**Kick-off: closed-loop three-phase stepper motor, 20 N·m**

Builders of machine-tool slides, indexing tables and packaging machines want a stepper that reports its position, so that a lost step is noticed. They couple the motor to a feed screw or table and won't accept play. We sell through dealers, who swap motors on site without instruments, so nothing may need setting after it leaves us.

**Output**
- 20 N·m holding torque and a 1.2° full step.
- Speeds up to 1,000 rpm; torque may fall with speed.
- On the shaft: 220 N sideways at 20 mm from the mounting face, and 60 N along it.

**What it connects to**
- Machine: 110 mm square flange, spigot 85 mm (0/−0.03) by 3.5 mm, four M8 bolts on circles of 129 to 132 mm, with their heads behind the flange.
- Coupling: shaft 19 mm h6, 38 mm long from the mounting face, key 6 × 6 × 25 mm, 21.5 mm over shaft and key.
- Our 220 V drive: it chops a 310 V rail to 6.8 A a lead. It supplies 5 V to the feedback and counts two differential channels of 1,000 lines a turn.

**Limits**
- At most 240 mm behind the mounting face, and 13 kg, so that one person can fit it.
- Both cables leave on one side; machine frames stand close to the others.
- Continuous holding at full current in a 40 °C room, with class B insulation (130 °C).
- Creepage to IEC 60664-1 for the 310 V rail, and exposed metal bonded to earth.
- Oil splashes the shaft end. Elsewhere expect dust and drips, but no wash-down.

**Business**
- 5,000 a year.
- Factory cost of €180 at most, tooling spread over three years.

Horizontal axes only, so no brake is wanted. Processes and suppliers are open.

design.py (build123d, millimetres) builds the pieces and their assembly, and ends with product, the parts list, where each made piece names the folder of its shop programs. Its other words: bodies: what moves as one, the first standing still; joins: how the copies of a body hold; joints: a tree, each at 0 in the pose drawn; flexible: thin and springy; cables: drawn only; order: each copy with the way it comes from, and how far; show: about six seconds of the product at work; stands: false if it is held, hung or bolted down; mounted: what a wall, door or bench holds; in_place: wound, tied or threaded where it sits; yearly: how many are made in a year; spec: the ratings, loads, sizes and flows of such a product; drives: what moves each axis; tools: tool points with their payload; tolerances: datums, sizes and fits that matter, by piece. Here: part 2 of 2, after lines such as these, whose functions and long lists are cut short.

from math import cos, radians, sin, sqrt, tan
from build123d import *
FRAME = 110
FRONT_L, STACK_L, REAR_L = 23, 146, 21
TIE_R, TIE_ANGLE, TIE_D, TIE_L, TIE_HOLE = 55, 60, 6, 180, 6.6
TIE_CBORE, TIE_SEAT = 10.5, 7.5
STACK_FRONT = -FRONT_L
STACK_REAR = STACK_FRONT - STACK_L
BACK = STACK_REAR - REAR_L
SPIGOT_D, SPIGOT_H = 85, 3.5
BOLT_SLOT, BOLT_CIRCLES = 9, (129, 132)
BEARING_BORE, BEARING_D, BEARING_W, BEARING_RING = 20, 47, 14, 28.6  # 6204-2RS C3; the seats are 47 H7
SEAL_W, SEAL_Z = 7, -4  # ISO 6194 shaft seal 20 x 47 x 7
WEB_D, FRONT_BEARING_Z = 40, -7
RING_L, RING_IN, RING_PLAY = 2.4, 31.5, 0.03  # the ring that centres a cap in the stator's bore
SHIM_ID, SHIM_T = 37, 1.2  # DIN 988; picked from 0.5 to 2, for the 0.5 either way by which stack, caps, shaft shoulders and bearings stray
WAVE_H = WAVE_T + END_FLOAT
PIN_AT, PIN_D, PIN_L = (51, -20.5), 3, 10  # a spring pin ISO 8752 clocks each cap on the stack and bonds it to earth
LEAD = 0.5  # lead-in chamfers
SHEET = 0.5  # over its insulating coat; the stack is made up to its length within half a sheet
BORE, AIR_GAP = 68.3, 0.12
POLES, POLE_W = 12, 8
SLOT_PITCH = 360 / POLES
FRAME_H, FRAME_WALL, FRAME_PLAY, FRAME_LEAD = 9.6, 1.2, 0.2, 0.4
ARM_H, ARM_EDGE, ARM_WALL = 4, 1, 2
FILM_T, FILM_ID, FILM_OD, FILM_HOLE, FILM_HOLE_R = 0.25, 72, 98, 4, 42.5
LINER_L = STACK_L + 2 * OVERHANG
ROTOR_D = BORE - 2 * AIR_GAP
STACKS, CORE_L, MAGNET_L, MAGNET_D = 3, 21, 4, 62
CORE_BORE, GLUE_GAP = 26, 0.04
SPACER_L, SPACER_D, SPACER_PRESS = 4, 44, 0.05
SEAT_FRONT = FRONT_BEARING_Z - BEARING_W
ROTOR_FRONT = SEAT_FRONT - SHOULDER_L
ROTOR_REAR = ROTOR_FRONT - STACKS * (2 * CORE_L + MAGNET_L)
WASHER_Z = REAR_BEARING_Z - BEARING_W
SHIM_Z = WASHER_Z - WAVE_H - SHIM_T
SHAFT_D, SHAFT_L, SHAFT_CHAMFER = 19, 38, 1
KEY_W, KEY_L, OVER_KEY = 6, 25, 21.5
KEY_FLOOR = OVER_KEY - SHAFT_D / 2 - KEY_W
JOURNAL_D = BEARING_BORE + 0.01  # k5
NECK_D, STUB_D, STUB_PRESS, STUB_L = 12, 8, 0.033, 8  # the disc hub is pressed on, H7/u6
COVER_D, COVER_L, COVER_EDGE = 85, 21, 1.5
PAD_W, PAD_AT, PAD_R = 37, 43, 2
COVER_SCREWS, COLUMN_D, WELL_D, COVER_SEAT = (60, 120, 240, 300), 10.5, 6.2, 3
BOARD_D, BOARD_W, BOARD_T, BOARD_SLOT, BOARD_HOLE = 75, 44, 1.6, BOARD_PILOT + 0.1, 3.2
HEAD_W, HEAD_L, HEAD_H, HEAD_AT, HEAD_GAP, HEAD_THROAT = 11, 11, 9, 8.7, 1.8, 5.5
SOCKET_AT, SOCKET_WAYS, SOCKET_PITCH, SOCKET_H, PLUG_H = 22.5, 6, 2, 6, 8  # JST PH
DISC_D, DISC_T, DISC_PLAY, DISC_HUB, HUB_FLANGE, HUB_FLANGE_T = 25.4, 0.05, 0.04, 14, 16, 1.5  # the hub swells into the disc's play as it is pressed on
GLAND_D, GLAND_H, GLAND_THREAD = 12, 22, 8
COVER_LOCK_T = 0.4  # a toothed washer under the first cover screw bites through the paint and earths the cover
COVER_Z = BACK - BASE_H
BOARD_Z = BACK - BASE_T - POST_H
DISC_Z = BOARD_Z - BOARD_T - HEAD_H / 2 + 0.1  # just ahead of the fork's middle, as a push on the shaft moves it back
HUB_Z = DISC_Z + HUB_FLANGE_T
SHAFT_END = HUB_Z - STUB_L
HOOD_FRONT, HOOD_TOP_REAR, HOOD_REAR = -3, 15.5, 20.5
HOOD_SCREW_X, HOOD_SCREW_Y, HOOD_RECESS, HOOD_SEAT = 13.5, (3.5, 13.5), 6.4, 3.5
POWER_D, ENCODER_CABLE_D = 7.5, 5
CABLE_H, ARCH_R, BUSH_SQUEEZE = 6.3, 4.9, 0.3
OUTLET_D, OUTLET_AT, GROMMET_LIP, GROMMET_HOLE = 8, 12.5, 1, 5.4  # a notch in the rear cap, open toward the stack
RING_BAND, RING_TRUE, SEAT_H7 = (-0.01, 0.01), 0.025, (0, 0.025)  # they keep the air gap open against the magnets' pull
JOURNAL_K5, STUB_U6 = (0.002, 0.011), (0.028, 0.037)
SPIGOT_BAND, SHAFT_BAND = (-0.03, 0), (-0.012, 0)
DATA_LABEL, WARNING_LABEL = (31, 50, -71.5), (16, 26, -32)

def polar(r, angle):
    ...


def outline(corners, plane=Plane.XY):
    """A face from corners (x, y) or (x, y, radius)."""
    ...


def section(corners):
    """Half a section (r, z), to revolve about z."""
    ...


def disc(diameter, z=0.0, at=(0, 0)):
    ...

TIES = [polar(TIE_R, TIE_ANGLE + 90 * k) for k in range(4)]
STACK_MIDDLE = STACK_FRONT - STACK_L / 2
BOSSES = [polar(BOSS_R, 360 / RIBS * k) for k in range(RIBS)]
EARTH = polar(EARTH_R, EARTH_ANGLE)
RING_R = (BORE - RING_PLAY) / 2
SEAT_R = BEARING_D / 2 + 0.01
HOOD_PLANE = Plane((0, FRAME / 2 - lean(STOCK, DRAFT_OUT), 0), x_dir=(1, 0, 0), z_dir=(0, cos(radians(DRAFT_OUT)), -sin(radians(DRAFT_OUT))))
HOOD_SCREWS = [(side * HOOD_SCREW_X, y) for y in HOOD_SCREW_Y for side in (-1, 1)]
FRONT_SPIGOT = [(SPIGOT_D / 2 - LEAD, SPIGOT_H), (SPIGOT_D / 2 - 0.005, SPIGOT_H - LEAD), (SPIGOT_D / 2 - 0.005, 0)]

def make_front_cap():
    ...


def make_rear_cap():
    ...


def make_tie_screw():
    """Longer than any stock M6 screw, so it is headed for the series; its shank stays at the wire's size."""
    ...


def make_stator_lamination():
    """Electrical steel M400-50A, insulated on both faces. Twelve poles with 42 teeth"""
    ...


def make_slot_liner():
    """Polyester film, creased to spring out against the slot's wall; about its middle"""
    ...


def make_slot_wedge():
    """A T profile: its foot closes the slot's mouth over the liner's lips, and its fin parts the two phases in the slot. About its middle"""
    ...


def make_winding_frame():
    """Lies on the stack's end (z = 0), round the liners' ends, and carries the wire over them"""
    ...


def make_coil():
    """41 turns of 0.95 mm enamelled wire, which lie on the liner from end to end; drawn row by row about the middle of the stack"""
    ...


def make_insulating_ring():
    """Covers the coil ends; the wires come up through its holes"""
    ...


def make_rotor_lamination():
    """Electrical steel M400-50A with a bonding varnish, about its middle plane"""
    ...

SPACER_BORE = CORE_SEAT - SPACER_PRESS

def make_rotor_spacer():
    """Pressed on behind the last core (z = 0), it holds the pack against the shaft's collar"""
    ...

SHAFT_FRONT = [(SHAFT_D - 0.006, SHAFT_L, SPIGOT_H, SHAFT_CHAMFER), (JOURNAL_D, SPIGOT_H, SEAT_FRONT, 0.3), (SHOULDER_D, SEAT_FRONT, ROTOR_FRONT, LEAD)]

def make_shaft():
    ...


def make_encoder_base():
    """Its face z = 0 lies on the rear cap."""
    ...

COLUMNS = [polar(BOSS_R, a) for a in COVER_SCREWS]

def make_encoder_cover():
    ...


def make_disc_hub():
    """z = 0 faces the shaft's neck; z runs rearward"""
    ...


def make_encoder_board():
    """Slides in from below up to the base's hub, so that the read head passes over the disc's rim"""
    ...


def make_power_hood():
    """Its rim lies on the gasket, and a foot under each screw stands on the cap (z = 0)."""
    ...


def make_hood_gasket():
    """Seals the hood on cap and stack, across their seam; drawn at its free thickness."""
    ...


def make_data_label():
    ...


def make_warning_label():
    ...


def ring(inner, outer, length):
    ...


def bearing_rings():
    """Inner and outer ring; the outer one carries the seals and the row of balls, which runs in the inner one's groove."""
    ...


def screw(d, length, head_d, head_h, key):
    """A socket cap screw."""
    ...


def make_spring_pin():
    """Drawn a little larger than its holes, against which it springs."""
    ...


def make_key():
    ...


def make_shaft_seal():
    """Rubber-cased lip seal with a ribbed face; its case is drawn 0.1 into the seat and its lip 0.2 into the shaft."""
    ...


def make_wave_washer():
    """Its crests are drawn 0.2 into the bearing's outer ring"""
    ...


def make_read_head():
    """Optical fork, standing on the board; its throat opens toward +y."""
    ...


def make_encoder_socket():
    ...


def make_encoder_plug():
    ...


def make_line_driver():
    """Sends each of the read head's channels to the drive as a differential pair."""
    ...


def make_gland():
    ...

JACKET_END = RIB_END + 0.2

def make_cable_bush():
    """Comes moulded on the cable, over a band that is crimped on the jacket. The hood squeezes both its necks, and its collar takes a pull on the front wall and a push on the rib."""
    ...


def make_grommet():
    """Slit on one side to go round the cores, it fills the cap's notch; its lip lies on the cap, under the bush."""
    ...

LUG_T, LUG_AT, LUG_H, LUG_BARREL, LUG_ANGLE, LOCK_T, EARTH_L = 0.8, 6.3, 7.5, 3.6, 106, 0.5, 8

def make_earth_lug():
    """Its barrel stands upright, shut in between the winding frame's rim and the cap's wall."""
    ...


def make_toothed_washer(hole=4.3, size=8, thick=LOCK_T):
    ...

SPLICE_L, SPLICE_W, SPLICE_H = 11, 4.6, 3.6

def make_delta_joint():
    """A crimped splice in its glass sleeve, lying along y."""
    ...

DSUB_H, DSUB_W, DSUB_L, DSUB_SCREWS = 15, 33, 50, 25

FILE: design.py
def make_drive_plug():
    """Moulded 15-pin D plug (DE shell) with two thumbscrews; the cable enters at the origin, along x."""
    with BuildPart() as plug:
        extrude(outline([(12, -8, 1), (27, -9), (DSUB_L, -9), (DSUB_L, 9), (27, 9), (12, 8, 1)]), amount=DSUB_H / 2, both=True)
        chamfer(plug.edges().filter_by(Axis.Y).group_by(Axis.X)[-1], 2)
        wings = [(23, -14), (28, -DSUB_W / 2), (DSUB_L, -DSUB_W / 2), (DSUB_L, DSUB_W / 2), (28, DSUB_W / 2), (23, 14)]
        extrude(outline(wings), amount=DSUB_H / 2 - 3, both=True)

        # Grip ribs and a sunk panel on both faces
        for side in (-1, 1):
            with BuildSketch(Plane.XY.offset(side * DSUB_H / 2)):
                with Locations((21, 0)), GridLocations(1.2, 0, 11, 1):
                    Rectangle(0.6, 11)
                with Locations((38, 0)):
                    Rectangle(9, 13)
            extrude(amount=-side * 0.4, mode=Mode.SUBTRACT)

        # Ribbed bend guard, and fluted thumbscrews with a slot
        for k in range(4):
            extrude(Plane.YZ * disc(9 + k / 2, 3 * k), amount=2)
        extrude(Plane.YZ * disc(7.5), amount=12)
        with BuildSketch(Plane.YZ.offset(7)):
            with GridLocations(DSUB_SCREWS, 0, 2, 1):
                Circle(3)
                with PolarLocations(3, 12):
                    Circle(0.35, mode=Mode.SUBTRACT)
        extrude(amount=16)
        for y in (-DSUB_SCREWS / 2, DSUB_SCREWS / 2):
            with Locations((7, y, 0)):
                Box(3, 1, 7, mode=Mode.SUBTRACT)
            extrude(Plane.YZ * disc(2.8, DSUB_L, (y, 0)), amount=5)
        shell = [(-8.2, -4.5, 2), (8.2, -4.5, 2), (9.3, 4.5, 2), (-9.3, 4.5, 2)]
        extrude(outline(shell, Plane.YZ.offset(DSUB_L)), amount=6)
        extrude(outline([(y * 0.94, z * 0.9, r) for y, z, r in shell], Plane.YZ.offset(DSUB_L + 1)), amount=5, mode=Mode.SUBTRACT)
        for row in (-1, 0, 1):
            for k in range(5):
                extrude(Plane.YZ * disc(1, DSUB_L, ((k - 2) * 2.29 + (0.57 if row else -0.57), 1.98 * row)), amount=5)
    return plug.part


FERRULE_D, FERRULE_L = 3.4, 14


def make_ferrule():
    with BuildPart() as ferrule:
        revolve(section([(0, 0), (FERRULE_D / 2, 0), (FERRULE_D / 2, 5), (0.75, 6), (0.75, FERRULE_L), (0, FERRULE_L)]))
    return ferrule.part


# Places. MOTOR lays the motor on its side with the shaft along +x.
MOTOR = Location(Plane((0, 0, FRAME / 2), x_dir=(0, 1, 0), z_dir=(1, 0, 0)))
UP = Rot(-90, 0, 0)


def forward(z, angle=0, at=(0, 0)):
    return MOTOR * Pos(*at, z) * Rot(0, 0, angle)


def rearward(z, at=(0, 0)):
    return MOTOR * Pos(*at, z) * Rot(0, 180, 0)


def point(place, *at):
    return [round(v, 3) for v in (place * Pos(*at)).position]


def way(place, *along):
    return [round(v, 5) for v in (place * Pos(*along)).position - place.position]


HOOD = forward(STACK_REAR) * Location(HOOD_PLANE)
BOARD = rearward(BOARD_Z)
SOCKET = BOARD * Pos(SOCKET_AT, 0, BOARD_T)
GLAND = rearward(COVER_Z) * Pos(0, PAD_AT, COVER_L / 2) * UP
LUG = forward(STACK_REAR - LOCK_T, LUG_ANGLE, EARTH) * Rot(180, 0, 0)
FILM_Z = STACK_REAR - FRAME_H - FILM_T
SPLICE_ANGLES = (-30, -60, -90)
SPLICES = [forward(FILM_Z, a) * Pos(FILM_HOLE_R, 0) * Rot(0, 180, 0) for a in SPLICE_ANGLES]
STATOR_SHEETS, CORE_SHEETS = round(STACK_L / SHEET), round(CORE_L / SHEET)
CORE_FRONTS = [ROTOR_FRONT - k // 2 * (2 * CORE_L + MAGNET_L) - k % 2 * (CORE_L + MAGNET_L) for k in range(2 * STACKS)]
NORTH = [(k + 1) // 2 % 2 == 0 for k in range(2 * STACKS)]  # like poles meet between the stacks
TAIL, TERMINAL_PITCH, PLUG_Y = (-135, 70, POWER_D / 2), 7.62, 102
DRIVE_PLUG = Pos(-150, PLUG_Y, DSUB_H / 2)
FERRULES = [Pos(-105, TAIL[1] + TERMINAL_PITCH * (k - 1.5), FERRULE_D / 2) * Rot(0, 90, 0) for k in range(4)]
MARKER_AT, MARKER_L = (-173, -24.5, FRAME + POWER_D / 2 + 0.5), 7

if __name__ == "__main__":
    stator_sheet, rotor_sheet, liner, wedge, coil = make_stator_lamination(), make_rotor_lamination(), make_slot_liner(), make_slot_wedge(), make_coil()
    frame, film, pin, splice, ferrule = make_winding_frame(), make_insulating_ring(), make_spring_pin(), make_delta_joint(), make_ferrule()
    magnet = ring(CORE_BORE + 0.2, MAGNET_D, MAGNET_L)
    inner_ring, outer_ring = bearing_rings()
    tie_screw, hood_screw, encoder_screw = make_tie_screw(), screw(3, 8, 5.5, 3, 2.5), screw(3, 12, 5.5, 3, 2.5)
    bearings = [forward(FRONT_BEARING_Z - BEARING_W), forward(WASHER_Z)]
    assembly = Compound(children=[
        MOTOR * make_front_cap(),  # Front cap-1
        forward(STACK_REAR) * make_rear_cap(),  # Rear cap-1
        *[forward(STACK_FRONT - SHEET * (k + 1)) * stator_sheet for k in range(STATOR_SHEETS)],  # Stator lamination
        *[forward(-TIE_SEAT, 0, at) * tie_screw for at in TIES],  # Tie screw
        *[forward(z - PIN_L / 2, 0, PIN_AT) * pin for z in (STACK_FRONT, STACK_REAR)],  # Spring pin
        *[forward(STACK_MIDDLE, SLOT_PITCH * k) * liner for k in range(POLES)],  # Slot liner
        *[forward(STACK_MIDDLE, SLOT_PITCH * k) * wedge for k in range(POLES)],  # Slot wedge
        *[place * frame for place in (forward(STACK_FRONT), rearward(STACK_REAR))],  # Winding frame
        *[forward(STACK_MIDDLE, SLOT_PITCH * k) * coil for k in range(POLES)],  # Coil
        *[forward(z) * film for z in (STACK_FRONT + FRAME_H, FILM_Z)],  # Insulating ring
        *[place * splice for place in SPLICES],  # Delta joint
        MOTOR * make_shaft(),  # Shaft-1
        *[(forward if north else rearward)(z - SHEET * (k + 0.5)) * rotor_sheet for z, north in zip(CORE_FRONTS, NORTH) for k in range(CORE_SHEETS)],  # Rotor lamination
        *[forward(z) * magnet for z in CORE_FRONTS[1::2]],  # Magnet
        rearward(ROTOR_REAR) * make_rotor_spacer(),  # Rotor spacer-1
        *[place * inner_ring for place in bearings],  # Bearing inner ring
        *[place * outer_ring for place in bearings],  # Bearing outer ring
        forward(SHIM_Z) * ring(SHIM_ID + 0.1, BEARING_D - 0.1, SHIM_T),  # Shim-1
        forward(WASHER_Z - WAVE_H) * make_wave_washer(),  # Wave washer-1
        forward(SEAL_Z) * make_shaft_seal(),  # Shaft seal-1
        Pos(SHAFT_L, 0, FRAME / 2 + KEY_FLOOR) * make_key(),  # Key-1
        rearward(STACK_REAR, EARTH) * make_toothed_washer(),  # Toothed washer-1
        LUG * make_earth_lug(),  # Earth lug-1
        LUG * Pos(0, 0, LUG_T) * screw(4, EARTH_L, 7, 4, 3),  # Earth screw-1
        HOOD * make_power_hood(),  # Power hood-1
        HOOD * make_hood_gasket(),  # Hood gasket-1
        HOOD * make_grommet(),  # Grommet-1
        HOOD * make_cable_bush(),  # Cable bush-1
        *[HOOD * Pos(*at, HOOD_SEAT) * hood_screw for at in HOOD_SCREWS],  # Hood screw
        rearward(BACK) * make_encoder_base(),  # Encoder base-1
        rearward(HUB_Z) * make_disc_hub(),  # Disc hub-1
        rearward(DISC_Z) * ring(DISC_HUB + DISC_PLAY, DISC_D, DISC_T),  # Code disc-1
        BOARD * make_encoder_board(),  # Encoder board-1
        BOARD * Pos(0, -HEAD_AT, BOARD_T) * make_read_head(),  # Read head-1
        BOARD * Pos(-SOCKET_AT, 0, BOARD_T) * make_line_driver(),  # Line driver-1
        SOCKET * make_encoder_socket(),  # Encoder socket-1
        SOCKET * make_encoder_plug(),  # Encoder plug-1
        *[BOARD * Pos(*at, BOARD_T) * encoder_screw for at in BOSSES[::3]],  # Board screw
        rearward(COVER_Z) * make_encoder_cover(),  # Encoder cover-1
        rearward(COVER_Z - COVER_SEAT, COLUMNS[0]) * make_toothed_washer(3.2, 6, COVER_LOCK_T),  # Cover washer-1
        *[rearward(COVER_Z - COVER_SEAT - (0 if k else COVER_LOCK_T), at) * encoder_screw for k, at in enumerate(COLUMNS)],  # Cover screw
        GLAND * make_gland(),  # Gland-1
        Pos(DATA_LABEL[2], -FRAME / 2, FRAME / 2) * Rot(90, 0, 0) * make_data_label(),  # Data label-1
        Pos(WARNING_LABEL[2], -FRAME / 2, FRAME / 2) * Rot(90, 0, 0) * make_warning_label(),  # Warning label-1
        Pos(*MARKER_AT) * Rot(0, -90, 0) * ring(POWER_D, POWER_D + 1, MARKER_L),  # Cable marker-1
        DRIVE_PLUG * make_drive_plug(),  # Drive plug-1
        *[place * ferrule for place in FERRULES],  # Ferrule
    ])

# Wiring
# Motor rail: 310 V chopped to 6.8 A a lead, from a separate 220 V drive, by the power cable: U red, V white, W black, earth yellow-green.
#   Each phase is four coils in series (1.35 ohm, 21 mH); the three meet in delta at the joints, so a coil carries 3.9 A.
#   Earth has a screw of its own in the stack, and a spring pin carries it on to each cap.
# Encoder rail: 5 V, of which read head and line driver take about 80 mA, from the same drive, by the shielded cable and its D plug; A+, A-, B+ and B- go back to the drive's counter.
# There is no brake, fuse or stop button on the motor: the drive is fused and trips on overcurrent, and a contactor ahead of it cuts the power.
# The power cable is a fixed lead and belongs to the wound stator: its cores are crimped, laced down and tested in the open.
#   No wire ends on the rear cap, whose notch slides on past the cores. The earth core alone has a slack bow, so it is the last to go taut.
WIRE_D, CORE_D, SIGNAL_D = 1.3, 2.2, 1.0
WORLD = Location()


def via(place, at, along):
    return ["stator", point(place, *at), way(place, *along)]


def cable(d, colour, *stations):
    return {"d": d, "finish": f"{colour} plastic", "through": list(stations)}


def lane(r, z, start, end):
    """Round the back of the winding, from one angle to another."""
    count = max(1, round(abs(end - start) / SLOT_PITCH))
    return [via(forward(z, start + (end - start) * k / count), (r, 0, 0), (0, 1 if end > start else -1, 0)) for k in range(count + 1)]


def coil_end(pole, side):
    """From a coil's start (-1) or finish (1) up through the insulating ring."""
    place = forward(STACK_REAR, SLOT_PITCH * pole)
    return [via(place, (41.3, side * 9.8, -ARM_H), (0, 0, -1)), via(place, (41.3, side * 10.2, -FRAME_H), (0, 0, -1))]


def backward(stations):
    return [[body, at, [-v for v in along]] for body, at, along in stations[::-1]]


def into_joint(phase, x):
    return via(SPLICES[phase], (x, SPLICE_L / 2, SPLICE_H / 2), (0, -1, 0))


PHASE_COLOURS, FIRST_POLE = ("red", "white", "black"), 3
LINK_Z, END_Z = FILM_Z - 5.9, FILM_Z - 4.5  # both pass over the delta joints
winding = []
for phase in range(3):
    poles = [FIRST_POLE + phase + 3 * k for k in range(4)]
    for a, b in zip(poles, poles[1:]):
        winding.append(cable(WIRE_D, "cream", *coil_end(a, 1), *lane(38.6 + 1.5 * phase, LINK_Z, SLOT_PITCH * a + 27, SLOT_PITCH * b - 27), *backward(coil_end(b, -1))))
    winding.append(cable(WIRE_D, "cream", *coil_end(poles[0], -1), *lane(38.6 + 1.5 * phase, END_Z, SLOT_PITCH * poles[0] - 27, SPLICE_ANGLES[phase] + 24), into_joint(phase, 1.4)))
    following = (phase + 1) % 3
    winding.append(cable(WIRE_D, "cream", *coil_end(poles[-1], 1), *lane(43.1 + 1.4 * (phase % 2), END_Z, SLOT_PITCH * (poles[-1] - POLES) + 3, SPLICE_ANGLES[following] + 24), into_joint(following, 0.2)))

LAY = [(1.15, -1.15), (1.15, 1.15), (-1.15, 1.15), (-1.15, -1.15)]  # U, V, W and earth in the jacket
CORE_LANES = [(45.9, FILM_Z - 1.2), (47, FILM_Z - 3.2), (48.1, FILM_Z - 1.2)]  # U, V and W lie in one bundle on the insulating ring
EARTH_Z = FILM_Z - 3


def through_hood(k):
    x, up = LAY[k]
    return [via(HOOD, (x, JACKET_END - 1, CABLE_H + up), (0, 1, 0)), via(HOOD, (x, OUTLET_AT + up, -2), (0, 0, -1)), via(HOOD, (x, OUTLET_AT + up, -5), (0, 0, -1))]


power = [  # 3 m long as sold
    cable(POWER_D, "black", via(HOOD, (0, JACKET_END, CABLE_H), (0, -1, 0)), via(HOOD, (0, HOOD_FRONT - 2, CABLE_H), (0, -1, 0)), via(WORLD, (-136, 4, 116.3), (1, 0, 0)),
          via(WORLD, (-118.5, -13, 116.5), (0, -1, 0)), via(WORLD, (-136, -30, 116), (-1, 0, 0)), via(WORLD, MARKER_AT, (-1, 0, 0)),
          via(Pos(MARKER_AT), (-MARKER_L, 0, 0), (-1, 0, 0)), via(WORLD, (-191.5, -21, 114.5), (-1, 1, 0)), via(WORLD, (-193.1, -6, 114.5), (0, 1, 0)),
          via(WORLD, (-193.1, 25, 114.3), (0, 1, 0)), via(WORLD, (-190, 66, 70), (0, 0, -1)), via(WORLD, (-160, TAIL[1], POWER_D / 2 + 0.5), (1, 0, 0)), via(WORLD, TAIL, (1, 0, 0))),
    *[cable(CORE_D, colour, *through_hood(k), *lane(*CORE_LANES[k], 74, SPLICE_ANGLES[k] + 26), into_joint(k, -1.1)) for k, colour in enumerate(PHASE_COLOURS)],
    cable(CORE_D, "yellowgreen", *through_hood(3), via(forward(EARTH_Z, 103), (46, 0, 0), (0.3, 1, 0)), via(forward(EARTH_Z, 118), (52.5, 0, 0), (0, 1, 0)),
          *lane(46.5, EARTH_Z, 139, 169), via(forward(EARTH_Z, 191), (48, 0, 0), (0.35, 1, 0)), via(LUG, (LUG_AT, 0, LUG_H), (0, 0, -1))),
    *[cable(CORE_D, colour, via(Pos(TAIL), (-1, *LAY[k]), (1, 0, 0)), via(FERRULES[3 - k], (0, 0, 0), (0, 0, 1))) for k, colour in enumerate((*PHASE_COLOURS, "yellowgreen"))],
]

SIGNAL_COLOURS = ("red", "black", "blue", "green", "yellow", "white")  # 5 V, A+, A-, B-, B+, ground
ARC = 3 * ENCODER_CABLE_D  # the tightest bend that the shield bears
encoder = [  # 3 m long as sold
    cable(ENCODER_CABLE_D, "black", via(GLAND, (0, 0, -GLAND_THREAD - 1), (0, 0, 1)), via(GLAND, (0, 0, GLAND_H), (0, 0, 1)), via(GLAND, (-ARC, 0, GLAND_H + ARC), (-1, 0, 0)),
          via(WORLD, (-203, 70, 75), (0, 0.3, -1)), via(WORLD, (-175, PLUG_Y, DSUB_H / 2 + 1), (1, 0, -0.1)), via(DRIVE_PLUG, (0, 0, 0), (1, 0, 0))),
    *[cable(SIGNAL_D, colour, via(SOCKET, (0, SOCKET_PITCH * (k - 2.5), PLUG_H - 1), (0, 0, 1)), via(SOCKET, (0, SOCKET_PITCH * (k - 2.5), PLUG_H + 0.3), (0, 0, 1)),
            via(SOCKET, (-5, SOCKET_PITCH * (k - 2.5) + 2, PLUG_H + 5), (-1, 0.8, 0)), via(GLAND, (*polar(1.3, 60 * k), -GLAND_THREAD - 8), (0, 0, 1)),
            via(GLAND, (*polar(1.3, 60 * k), -GLAND_THREAD), (0, 0, 1))) for k, colour in enumerate(SIGNAL_COLOURS)],
]


def copies(name, count):
    return [f"{name}-{k + 1}" for k in range(count)]


def put(names, side=None, travel=None):
    step = {"put": [names] if isinstance(names, str) else names}
    return step | {"from": side, "travel": travel} if side else step


def held(z, drawn, size, basic=None, **more):
    """A round face about the axis, held to a band on its drawn size, or on the basic size if one is given."""
    return {"at": [0, 0, z], "d": round(drawn, 3), "size": [round(basic + v - drawn, 3) for v in size] if basic else size, **more}


def cap_fits(ring, seat, *others):
    """A cap is centred by its ring, which runs true to the bearing's seat."""
    return {"features": [held(ring, 2 * RING_R, RING_BAND, position=RING_TRUE), held(seat, 2 * SEAT_R, SEAT_H7, BEARING_D), *others]}


def stacked(sheets):
    return [put(sheets[0]), *[put(sheet, AFT, 2) for sheet in sheets[1:]]]


FORE, AFT, ABOVE, BELOW, NEAR = [1, 0, 0], [-1, 0, 0], [0, 0, 1], [0, 0, -1], [0, -1, 0]
OFF_CAP = way(HOOD, 0, 0, 1)
stator_sheets, rotor_sheets = copies("Stator lamination", STATOR_SHEETS), copies("Rotor lamination", 2 * STACKS * CORE_SHEETS)
cores = [rotor_sheets[k * CORE_SHEETS:(k + 1) * CORE_SHEETS] for k in range(2 * STACKS)]
liners, wedges, coils = copies("Slot liner", POLES), copies("Slot wedge", POLES), copies("Coil", POLES)
STATOR_MIDDLE = stator_sheets[STATOR_SHEETS // 2]

product = {
    "name": "Closed-loop three-phase stepper motor, 110 mm frame, 20 N m",
    "yearly": 5000,
    "pieces": {
        "Front cap": {"folder": "front_cap", "material": "aluminium A380", "finish": "aluminium", "inside": "black paint"},  # black all over but for its turned faces
        "Rear cap": {"folder": "rear_cap", "material": "aluminium A380", "finish": "#202224 paint"},
        "Stator lamination": {"folder": "stator_lamination", "material": "electrical steel M400-50A", "finish": "#202224 paint"},  # strip bought annealed and insulated
        "Rotor lamination": {"folder": "rotor_lamination", "material": "electrical steel M400-50A", "finish": "steel"},  # strip bought annealed and varnished
        "Slot liner": {"folder": "slot_liner", "material": "PET", "finish": "white plastic", "flexible": True},
        "Slot wedge": {"folder": "slot_wedge", "material": "PET", "finish": "white plastic"},
        "Winding frame": {"folder": "winding_frame", "material": "PA6-GF30 V0", "finish": "#ece6d2 plastic"},
        "Insulating ring": {"folder": "insulating_ring", "material": "PET", "finish": "white plastic"},
        "Shaft": {"folder": "shaft", "material": "stainless steel 303", "finish": "stainless steel"},
        "Rotor spacer": {"folder": "rotor_spacer", "material": "aluminium 6061-T6", "finish": "aluminium"},
        "Tie screw": {"folder": "tie_screw", "material": "bolt steel 23MnB4", "finish": "blackened steel"},
        "Power hood": {"folder": "power_hood", "material": "PA6-GF30 V0", "finish": "black plastic"},
        "Hood gasket": {"folder": "hood_gasket", "material": "rubber NBR", "finish": "black rubber"},
        "Encoder base": {"folder": "encoder_base", "material": "PBT-GF30", "finish": "black plastic"},
        "Encoder cover": {"folder": "encoder_cover", "material": "aluminium A380", "finish": "#202224 paint"},
        "Disc hub": {"folder": "disc_hub", "material": "aluminium 6061-T6", "finish": "aluminium"},
        "Encoder board": {"folder": "encoder_board", "material": "FR4", "finish": "green plastic"},
        "Data label": {"folder": "data_label", "material": "PET", "finish": "white plastic"},
        "Warning label": {"folder": "warning_label", "material": "PET", "finish": "white plastic"},
        "Coil": {"bought": "enamelled copper winding wire 0.95 mm class F, 13.9 m for 41 turns, 0.34 ohm, 3.9 A, 5.2 W", "material": "copper", "finish": "copper", "grams": 88},
        "Delta joint": {"bought": "crimp splice 2.5 mm2 in glass sleeving", "material": "copper", "finish": "#d8c890 plastic", "grams": 1},
        "Magnet": {"bought": "ring magnet NdFeB N35SH 62 x 26.2 x 4, axially oriented, supplied unmagnetised", "material": "steel", "finish": "nickel", "grams": 75},
        "Bearing inner ring": {"bought": "BEARING 6204"},  # ordered as 6204-2RS C3: the press fit and the warm stainless shaft take up a normal clearance
        "Bearing outer ring": {"bought": "BEARING 6204"},
        "Shim": {"bought": "shim ring DIN 988 37 x 47 x 1.2", "material": "spring steel", "finish": "steel", "grams": 6},
        "Wave washer": {"bought": "wave spring washer 40 x 46.5 x 0.5 for a 6204 bearing, 2 high when free, 150 N at 0.8", "material": "spring steel", "finish": "blackened steel", "grams": 2, "flexible": True},
        "Shaft seal": {"bought": "radial shaft seal TC 20 x 47 x 7 NBR", "material": "rubber NBR", "finish": "black rubber", "grams": 14},
        "Key": {"bought": "parallel key DIN 6885 6 x 6 x 25, one end round", "material": "steel C45", "finish": "steel", "grams": 7},
        "Hood screw": {"bought": "ISO4762 M3x8", "finish": "blackened steel"},
        "Board screw": {"bought": "ISO4762 M3x12"},
        "Cover screw": {"bought": "ISO4762 M3x12", "finish": "blackened steel"},
        "Spring pin": {"bought": "slotted spring pin ISO 8752 3 x 10, bright", "material": "spring steel", "finish": "steel", "grams": 0.35},
        "Earth screw": {"bought": "thread-cutting screw DIN 7513 M4 x 8", "material": "bolt steel 23MnB4", "finish": "zinc steel", "grams": 2,
                        "threads": [{"male": True, "d": 4, "pitch": -0.7, "from": [0, 0, 0], "to": [0, 0, -EARTH_L]}]},
        "Toothed washer": {"bought": "toothed lock washer DIN 6797 A 4.3", "material": "spring steel", "finish": "zinc steel", "grams": 0.12},
        "Cover washer": {"bought": "toothed lock washer DIN 6797 A 3.2", "material": "spring steel", "finish": "zinc steel", "grams": 0.05},
        "Earth lug": {"bought": "crimp ring terminal M4, 1 mm2, bent 90 degrees", "material": "copper", "finish": "tin", "grams": 0.8},
        "Grommet": {"bought": "slit rubber grommet for an 8 mm notch", "material": "rubber NBR", "finish": "black rubber", "grams": 0.8},
        "Cable bush": {"bought": "rubber strain-relief bush with collar, 90 Shore A, moulded on the 7.5 mm cable over a crimped band, 150 N", "material": "rubber NBR", "finish": "black rubber", "grams": 1.2},
        "Gland": {"bought": "GLAND M12", "finish": "black plastic"},
        "Code disc": {"bought": "electroformed nickel code disc 25.4 x 0.05, 1000 lines, bore formed with the track", "material": "nickel", "finish": "nickel", "grams": 0.15},
        "Read head": {"bought": "optical encoder fork sensor, two channels, 360 lines an inch, 5 V 20 mA, -40 to 115 C, with two locating pegs", "material": "PC", "finish": "black plastic", "grams": 1.2},
        "Line driver": {"bought": "quad differential line driver 26C31, SO-16, 5 V, -40 to 125 C", "material": "FR4", "finish": "black plastic", "grams": 0.15},
        "Encoder socket": {"bought": "JST PH socket B6B-PH-K, 6 ways", "material": "PA6", "finish": "white plastic", "grams": 0.3},
        "Encoder plug": {"bought": "JST PH plug PHR-6 with crimp contacts", "material": "PA6", "finish": "white plastic", "grams": 0.4},
        "Drive plug": {"bought": "moulded D-sub plug, 15 pins, with thumbscrews", "material": "PVC", "finish": "black plastic", "grams": 24},
        "Ferrule": {"bought": "wire-end ferrule terminal 0.75 mm2", "material": "copper", "finish": "tin", "grams": 0.1},
        "Cable marker": {"bought": "cable tag, shrink sleeve 7.5 x 7", "material": "PVC", "finish": "white plastic", "grams": 0.1},
    },
    "bodies": {
        "stator": ["Front cap-1", "Rear cap-1"],
        "rotor": ["Shaft-1", "Key-1", *rotor_sheets, *copies("Magnet", STACKS), "Rotor spacer-1", *copies("Bearing inner ring", 2), "Disc hub-1", "Code disc-1"],
    },
    "joints": [{"name": "shaft", "type": "hinge", "on": "stator", "moves": "rotor", "at": [0, 0, FRAME / 2], "axis": FORE}],
    # A stepper is rated by its holding torque and its top speed, which don't come together: the 310 V rail keeps up the full current to about 400 rpm, and half the torque at 1000 rpm.
    "drives": [{"joint": "shaft", "by": [STATOR_MIDDLE, cores[2][-1]], "rated": 20, "peak": 20, "speed": 6000, "brake": False}],
    "tools": [{"on": "Shaft-1", "at": [20, 0, FRAME / 2], "payload_kg": 22}],
    "joins": [
        *[[a, b, "weld"] for a, b in zip(stator_sheets, stator_sheets[1:])],  # eight laser seams in the grooves
        *[[liner, STATOR_MIDDLE, "glue"] for liner in liners],  # the winding's varnish
        *[[wedge, liner, "glue"] for wedge, liner in zip(wedges, liners)],
        ["Winding frame-1", stator_sheets[0], "glue"], ["Winding frame-2", stator_sheets[-1], "glue"],
        *[[coil, "Winding frame-1", "tie"] for coil in coils],
        *[[f"Insulating ring-{k}", f"Winding frame-{k}", "glue"] for k in (1, 2)],
        *[[joint, "Insulating ring-2", "glue"] for joint in copies("Delta joint", 3)],  # laced down and varnished; the lacing isn't drawn
        *[[a, b, "glue"] for sheets in cores for a, b in zip(sheets, sheets[1:])],  # bonding varnish
        *[[sheets[-1], "Shaft-1", "glue"] for sheets in cores],  # epoxy; the tabs carry the torque
        *[[f"Magnet-{k + 1}", cores[2 * k][-1], "glue"] for k in range(STACKS)],
        *[[name, "Shaft-1", "press"] for name in ("Rotor spacer-1", *copies("Bearing inner ring", 2), "Disc hub-1", "Key-1")],
        ["Spring pin-1", "Front cap-1", "press"], ["Spring pin-2", "Rear cap-1", "press"],  # and as tight in the stack's end sheets
        ["Shaft seal-1", "Front cap-1", "press"], ["Cable bush-1", "Power hood-1", "clamp"],
        ["Code disc-1", "Disc hub-1", "glue"],  # an elastic adhesive, so that the warm hub doesn't dish the foil
        ["Read head-1", "Encoder board-1", "solder"], ["Line driver-1", "Encoder board-1", "solder"], ["Encoder socket-1", "Encoder board-1", "solder"],
        ["Encoder plug-1", "Encoder socket-1", "press"],  # keyed, and held by a friction lock that isn't drawn
        *[[tie, "Rear cap-1", "glue"] for tie in copies("Tie screw", 4)],  # threadlocker
        *[[name, stator_sheets[round((STACK_FRONT - size[2]) / SHEET)], "glue"] for name, size in (("Data label-1", DATA_LABEL), ("Warning label-1", WARNING_LABEL))],
    ],
    "tolerances": {
        "Front cap": cap_fits(STACK_FRONT - RING_L / 2, SEAT_FRONT + BEARING_W / 2, held(SPIGOT_H / 2, 2 * FRONT_SPIGOT[-1][0], SPIGOT_BAND, SPIGOT_D)),
        "Rear cap": cap_fits(RING_L / 2, WASHER_Z + BEARING_W / 2 - STACK_REAR),
        "Stator lamination": {"features": [held(SHEET / 2, BORE, "H6")]},
        "Rotor lamination": {"features": [held(0, ROTOR_D, "h6")]},
        "Shaft": {"features": [held(SHAFT_L - KEY_L - LEAD, SHAFT_FRONT[0][0], SHAFT_BAND, SHAFT_D), held(HUB_Z - STUB_L / 2, STUB_D + STUB_PRESS, STUB_U6, STUB_D),
                               *[held(z + BEARING_W / 2, JOURNAL_D, JOURNAL_K5, BEARING_BORE) for z in (SEAT_FRONT, WASHER_Z)]]},
        "Rotor spacer": {"features": [held(SPACER_L / 2, SPACER_BORE, "JS7")]},
        "Disc hub": {"features": [held(STUB_L / 2, DISC_HUB, "js6")]},
    },
    "cables": [*winding, *power, *encoder],
    "order": [
        {"group": "wound stator", "steps": [
            *stacked(stator_sheets),
            put(liners, AFT, LINER_L + 5), put("Winding frame-1", FORE, 10), put("Winding frame-2", AFT, 10),
            {"put": coils, "in_place": "wound"}, put(wedges, AFT, LINER_L + 15),
            put("Insulating ring-1", FORE, 10), put("Insulating ring-2", AFT, 10),
            put(copies("Delta joint", 3), AFT, 10), put("Toothed washer-1", AFT, 15), put("Earth lug-1", AFT, 15), put("Earth screw-1", AFT, 25)]},  # crimped on the power cable's cores first
        *[{"group": f"core {k + 1}", "steps": stacked(sheets)} for k, sheets in enumerate(cores)],
        # The rotor is stacked, ground and washed unmagnetised; three coils then magnetise it, the middle magnet the other way.
        {"group": "rotor", "steps": [
            put("Shaft-1"),
            *[put(name, AFT, CORE_FRONTS[2 * k] - SHAFT_END + 2) for k in range(STACKS) for name in (f"@core {2 * k + 1}", f"Magnet-{k + 1}", f"@core {2 * k + 2}")],
            put("Rotor spacer-1", AFT, 50),
            put(["Bearing inner ring-1", "Bearing outer ring-1"], FORE, 65), put(["Bearing inner ring-2", "Bearing outer ring-2"], AFT, 45)]},
        {"group": "front end", "steps": [put("Front cap-1"), put("Spring pin-1", AFT, 10)]},
        {"group": "rear end", "steps": [put("Rear cap-1"), put("Spring pin-2", FORE, 10), put("Shim-1", FORE, 25), put("Wave washer-1", FORE, 25)]},
        # The rotor goes in held at both its centre holes, by a mandrel through the front cap and one behind, so that it can't be pulled onto the teeth.
        put("@front end"), put("@wound stator", AFT, 20), put("@rotor", AFT, 225), put("@rear end", AFT, 50),
        put(copies("Tie screw", 4), FORE, TIE_L + 15), put("Shaft seal-1", FORE, 45), put("Key-1", ABOVE, 10),
        put("Grommet-1", OFF_CAP, 10), put("Hood gasket-1", OFF_CAP, 10),  # the gasket is slipped on over the cable's free end
        put("Cable bush-1", OFF_CAP, 15), put("Power hood-1", OFF_CAP, 20), put(copies("Hood screw", 4), OFF_CAP, 25),
        put("Encoder base-1", AFT, 25),
        # The bare hub is pressed with the shaft's tip on the anvil, until a probe finds the disc's seat at its height over the board's seat on the base.
        put("Disc hub-1", AFT, 12), put("Code disc-1", AFT, 10),  # the disc follows once the hub has swelled
        {"group": "read board", "steps": [put("Encoder board-1"), put(["Read head-1", "Line driver-1", "Encoder socket-1"], AFT, 12)]}, put("@read board", BELOW, 70),
        put(copies("Board screw", 2), AFT, 20), put("Encoder plug-1", AFT, 10),
        {"group": "cover", "steps": [put("Encoder cover-1"), put("Gland-1", ABOVE, 12)]}, put("@cover", AFT, 30), put("Cover washer-1", AFT, 25), put(copies("Cover screw", 4), AFT, 35),
        put(["Data label-1", "Warning label-1"], NEAR, 5), put(["Cable marker-1", "Drive plug-1", *copies("Ferrule", 4)], ABOVE, 20),  # marker, plug and ferrules come on their cables
    ],
    "show": [
        {"move": {"shaft": 90}, "seconds": 0.7}, {"move": {"shaft": 180}, "seconds": 0.7},
        {"move": {"shaft": 900}, "seconds": 2.4, "steady": True}, {"move": {"shaft": 0}, "seconds": 2.2}],
    "stands": False, "mounted": ["Front cap-1"],  # it works bolted to a machine by its flange
    "spec": {
        "grams": 11510, "volts": 220,  # at the drive's input; the drive regulates the coils' current
        "loads": [{"on": "Shaft-1", "newtons": 220, "way": BELOW, "at": [20, 0, FRAME / 2]}, {"on": "Shaft-1", "newtons": 60, "way": AFT, "at": [SHAFT_L, 0, FRAME / 2]},
                  {"joint": "shaft", "newton_metres": 20}],
        "mates": [["Front cap-1", f"PCD {BOLT_CIRCLES[1]}"]],
    },
}
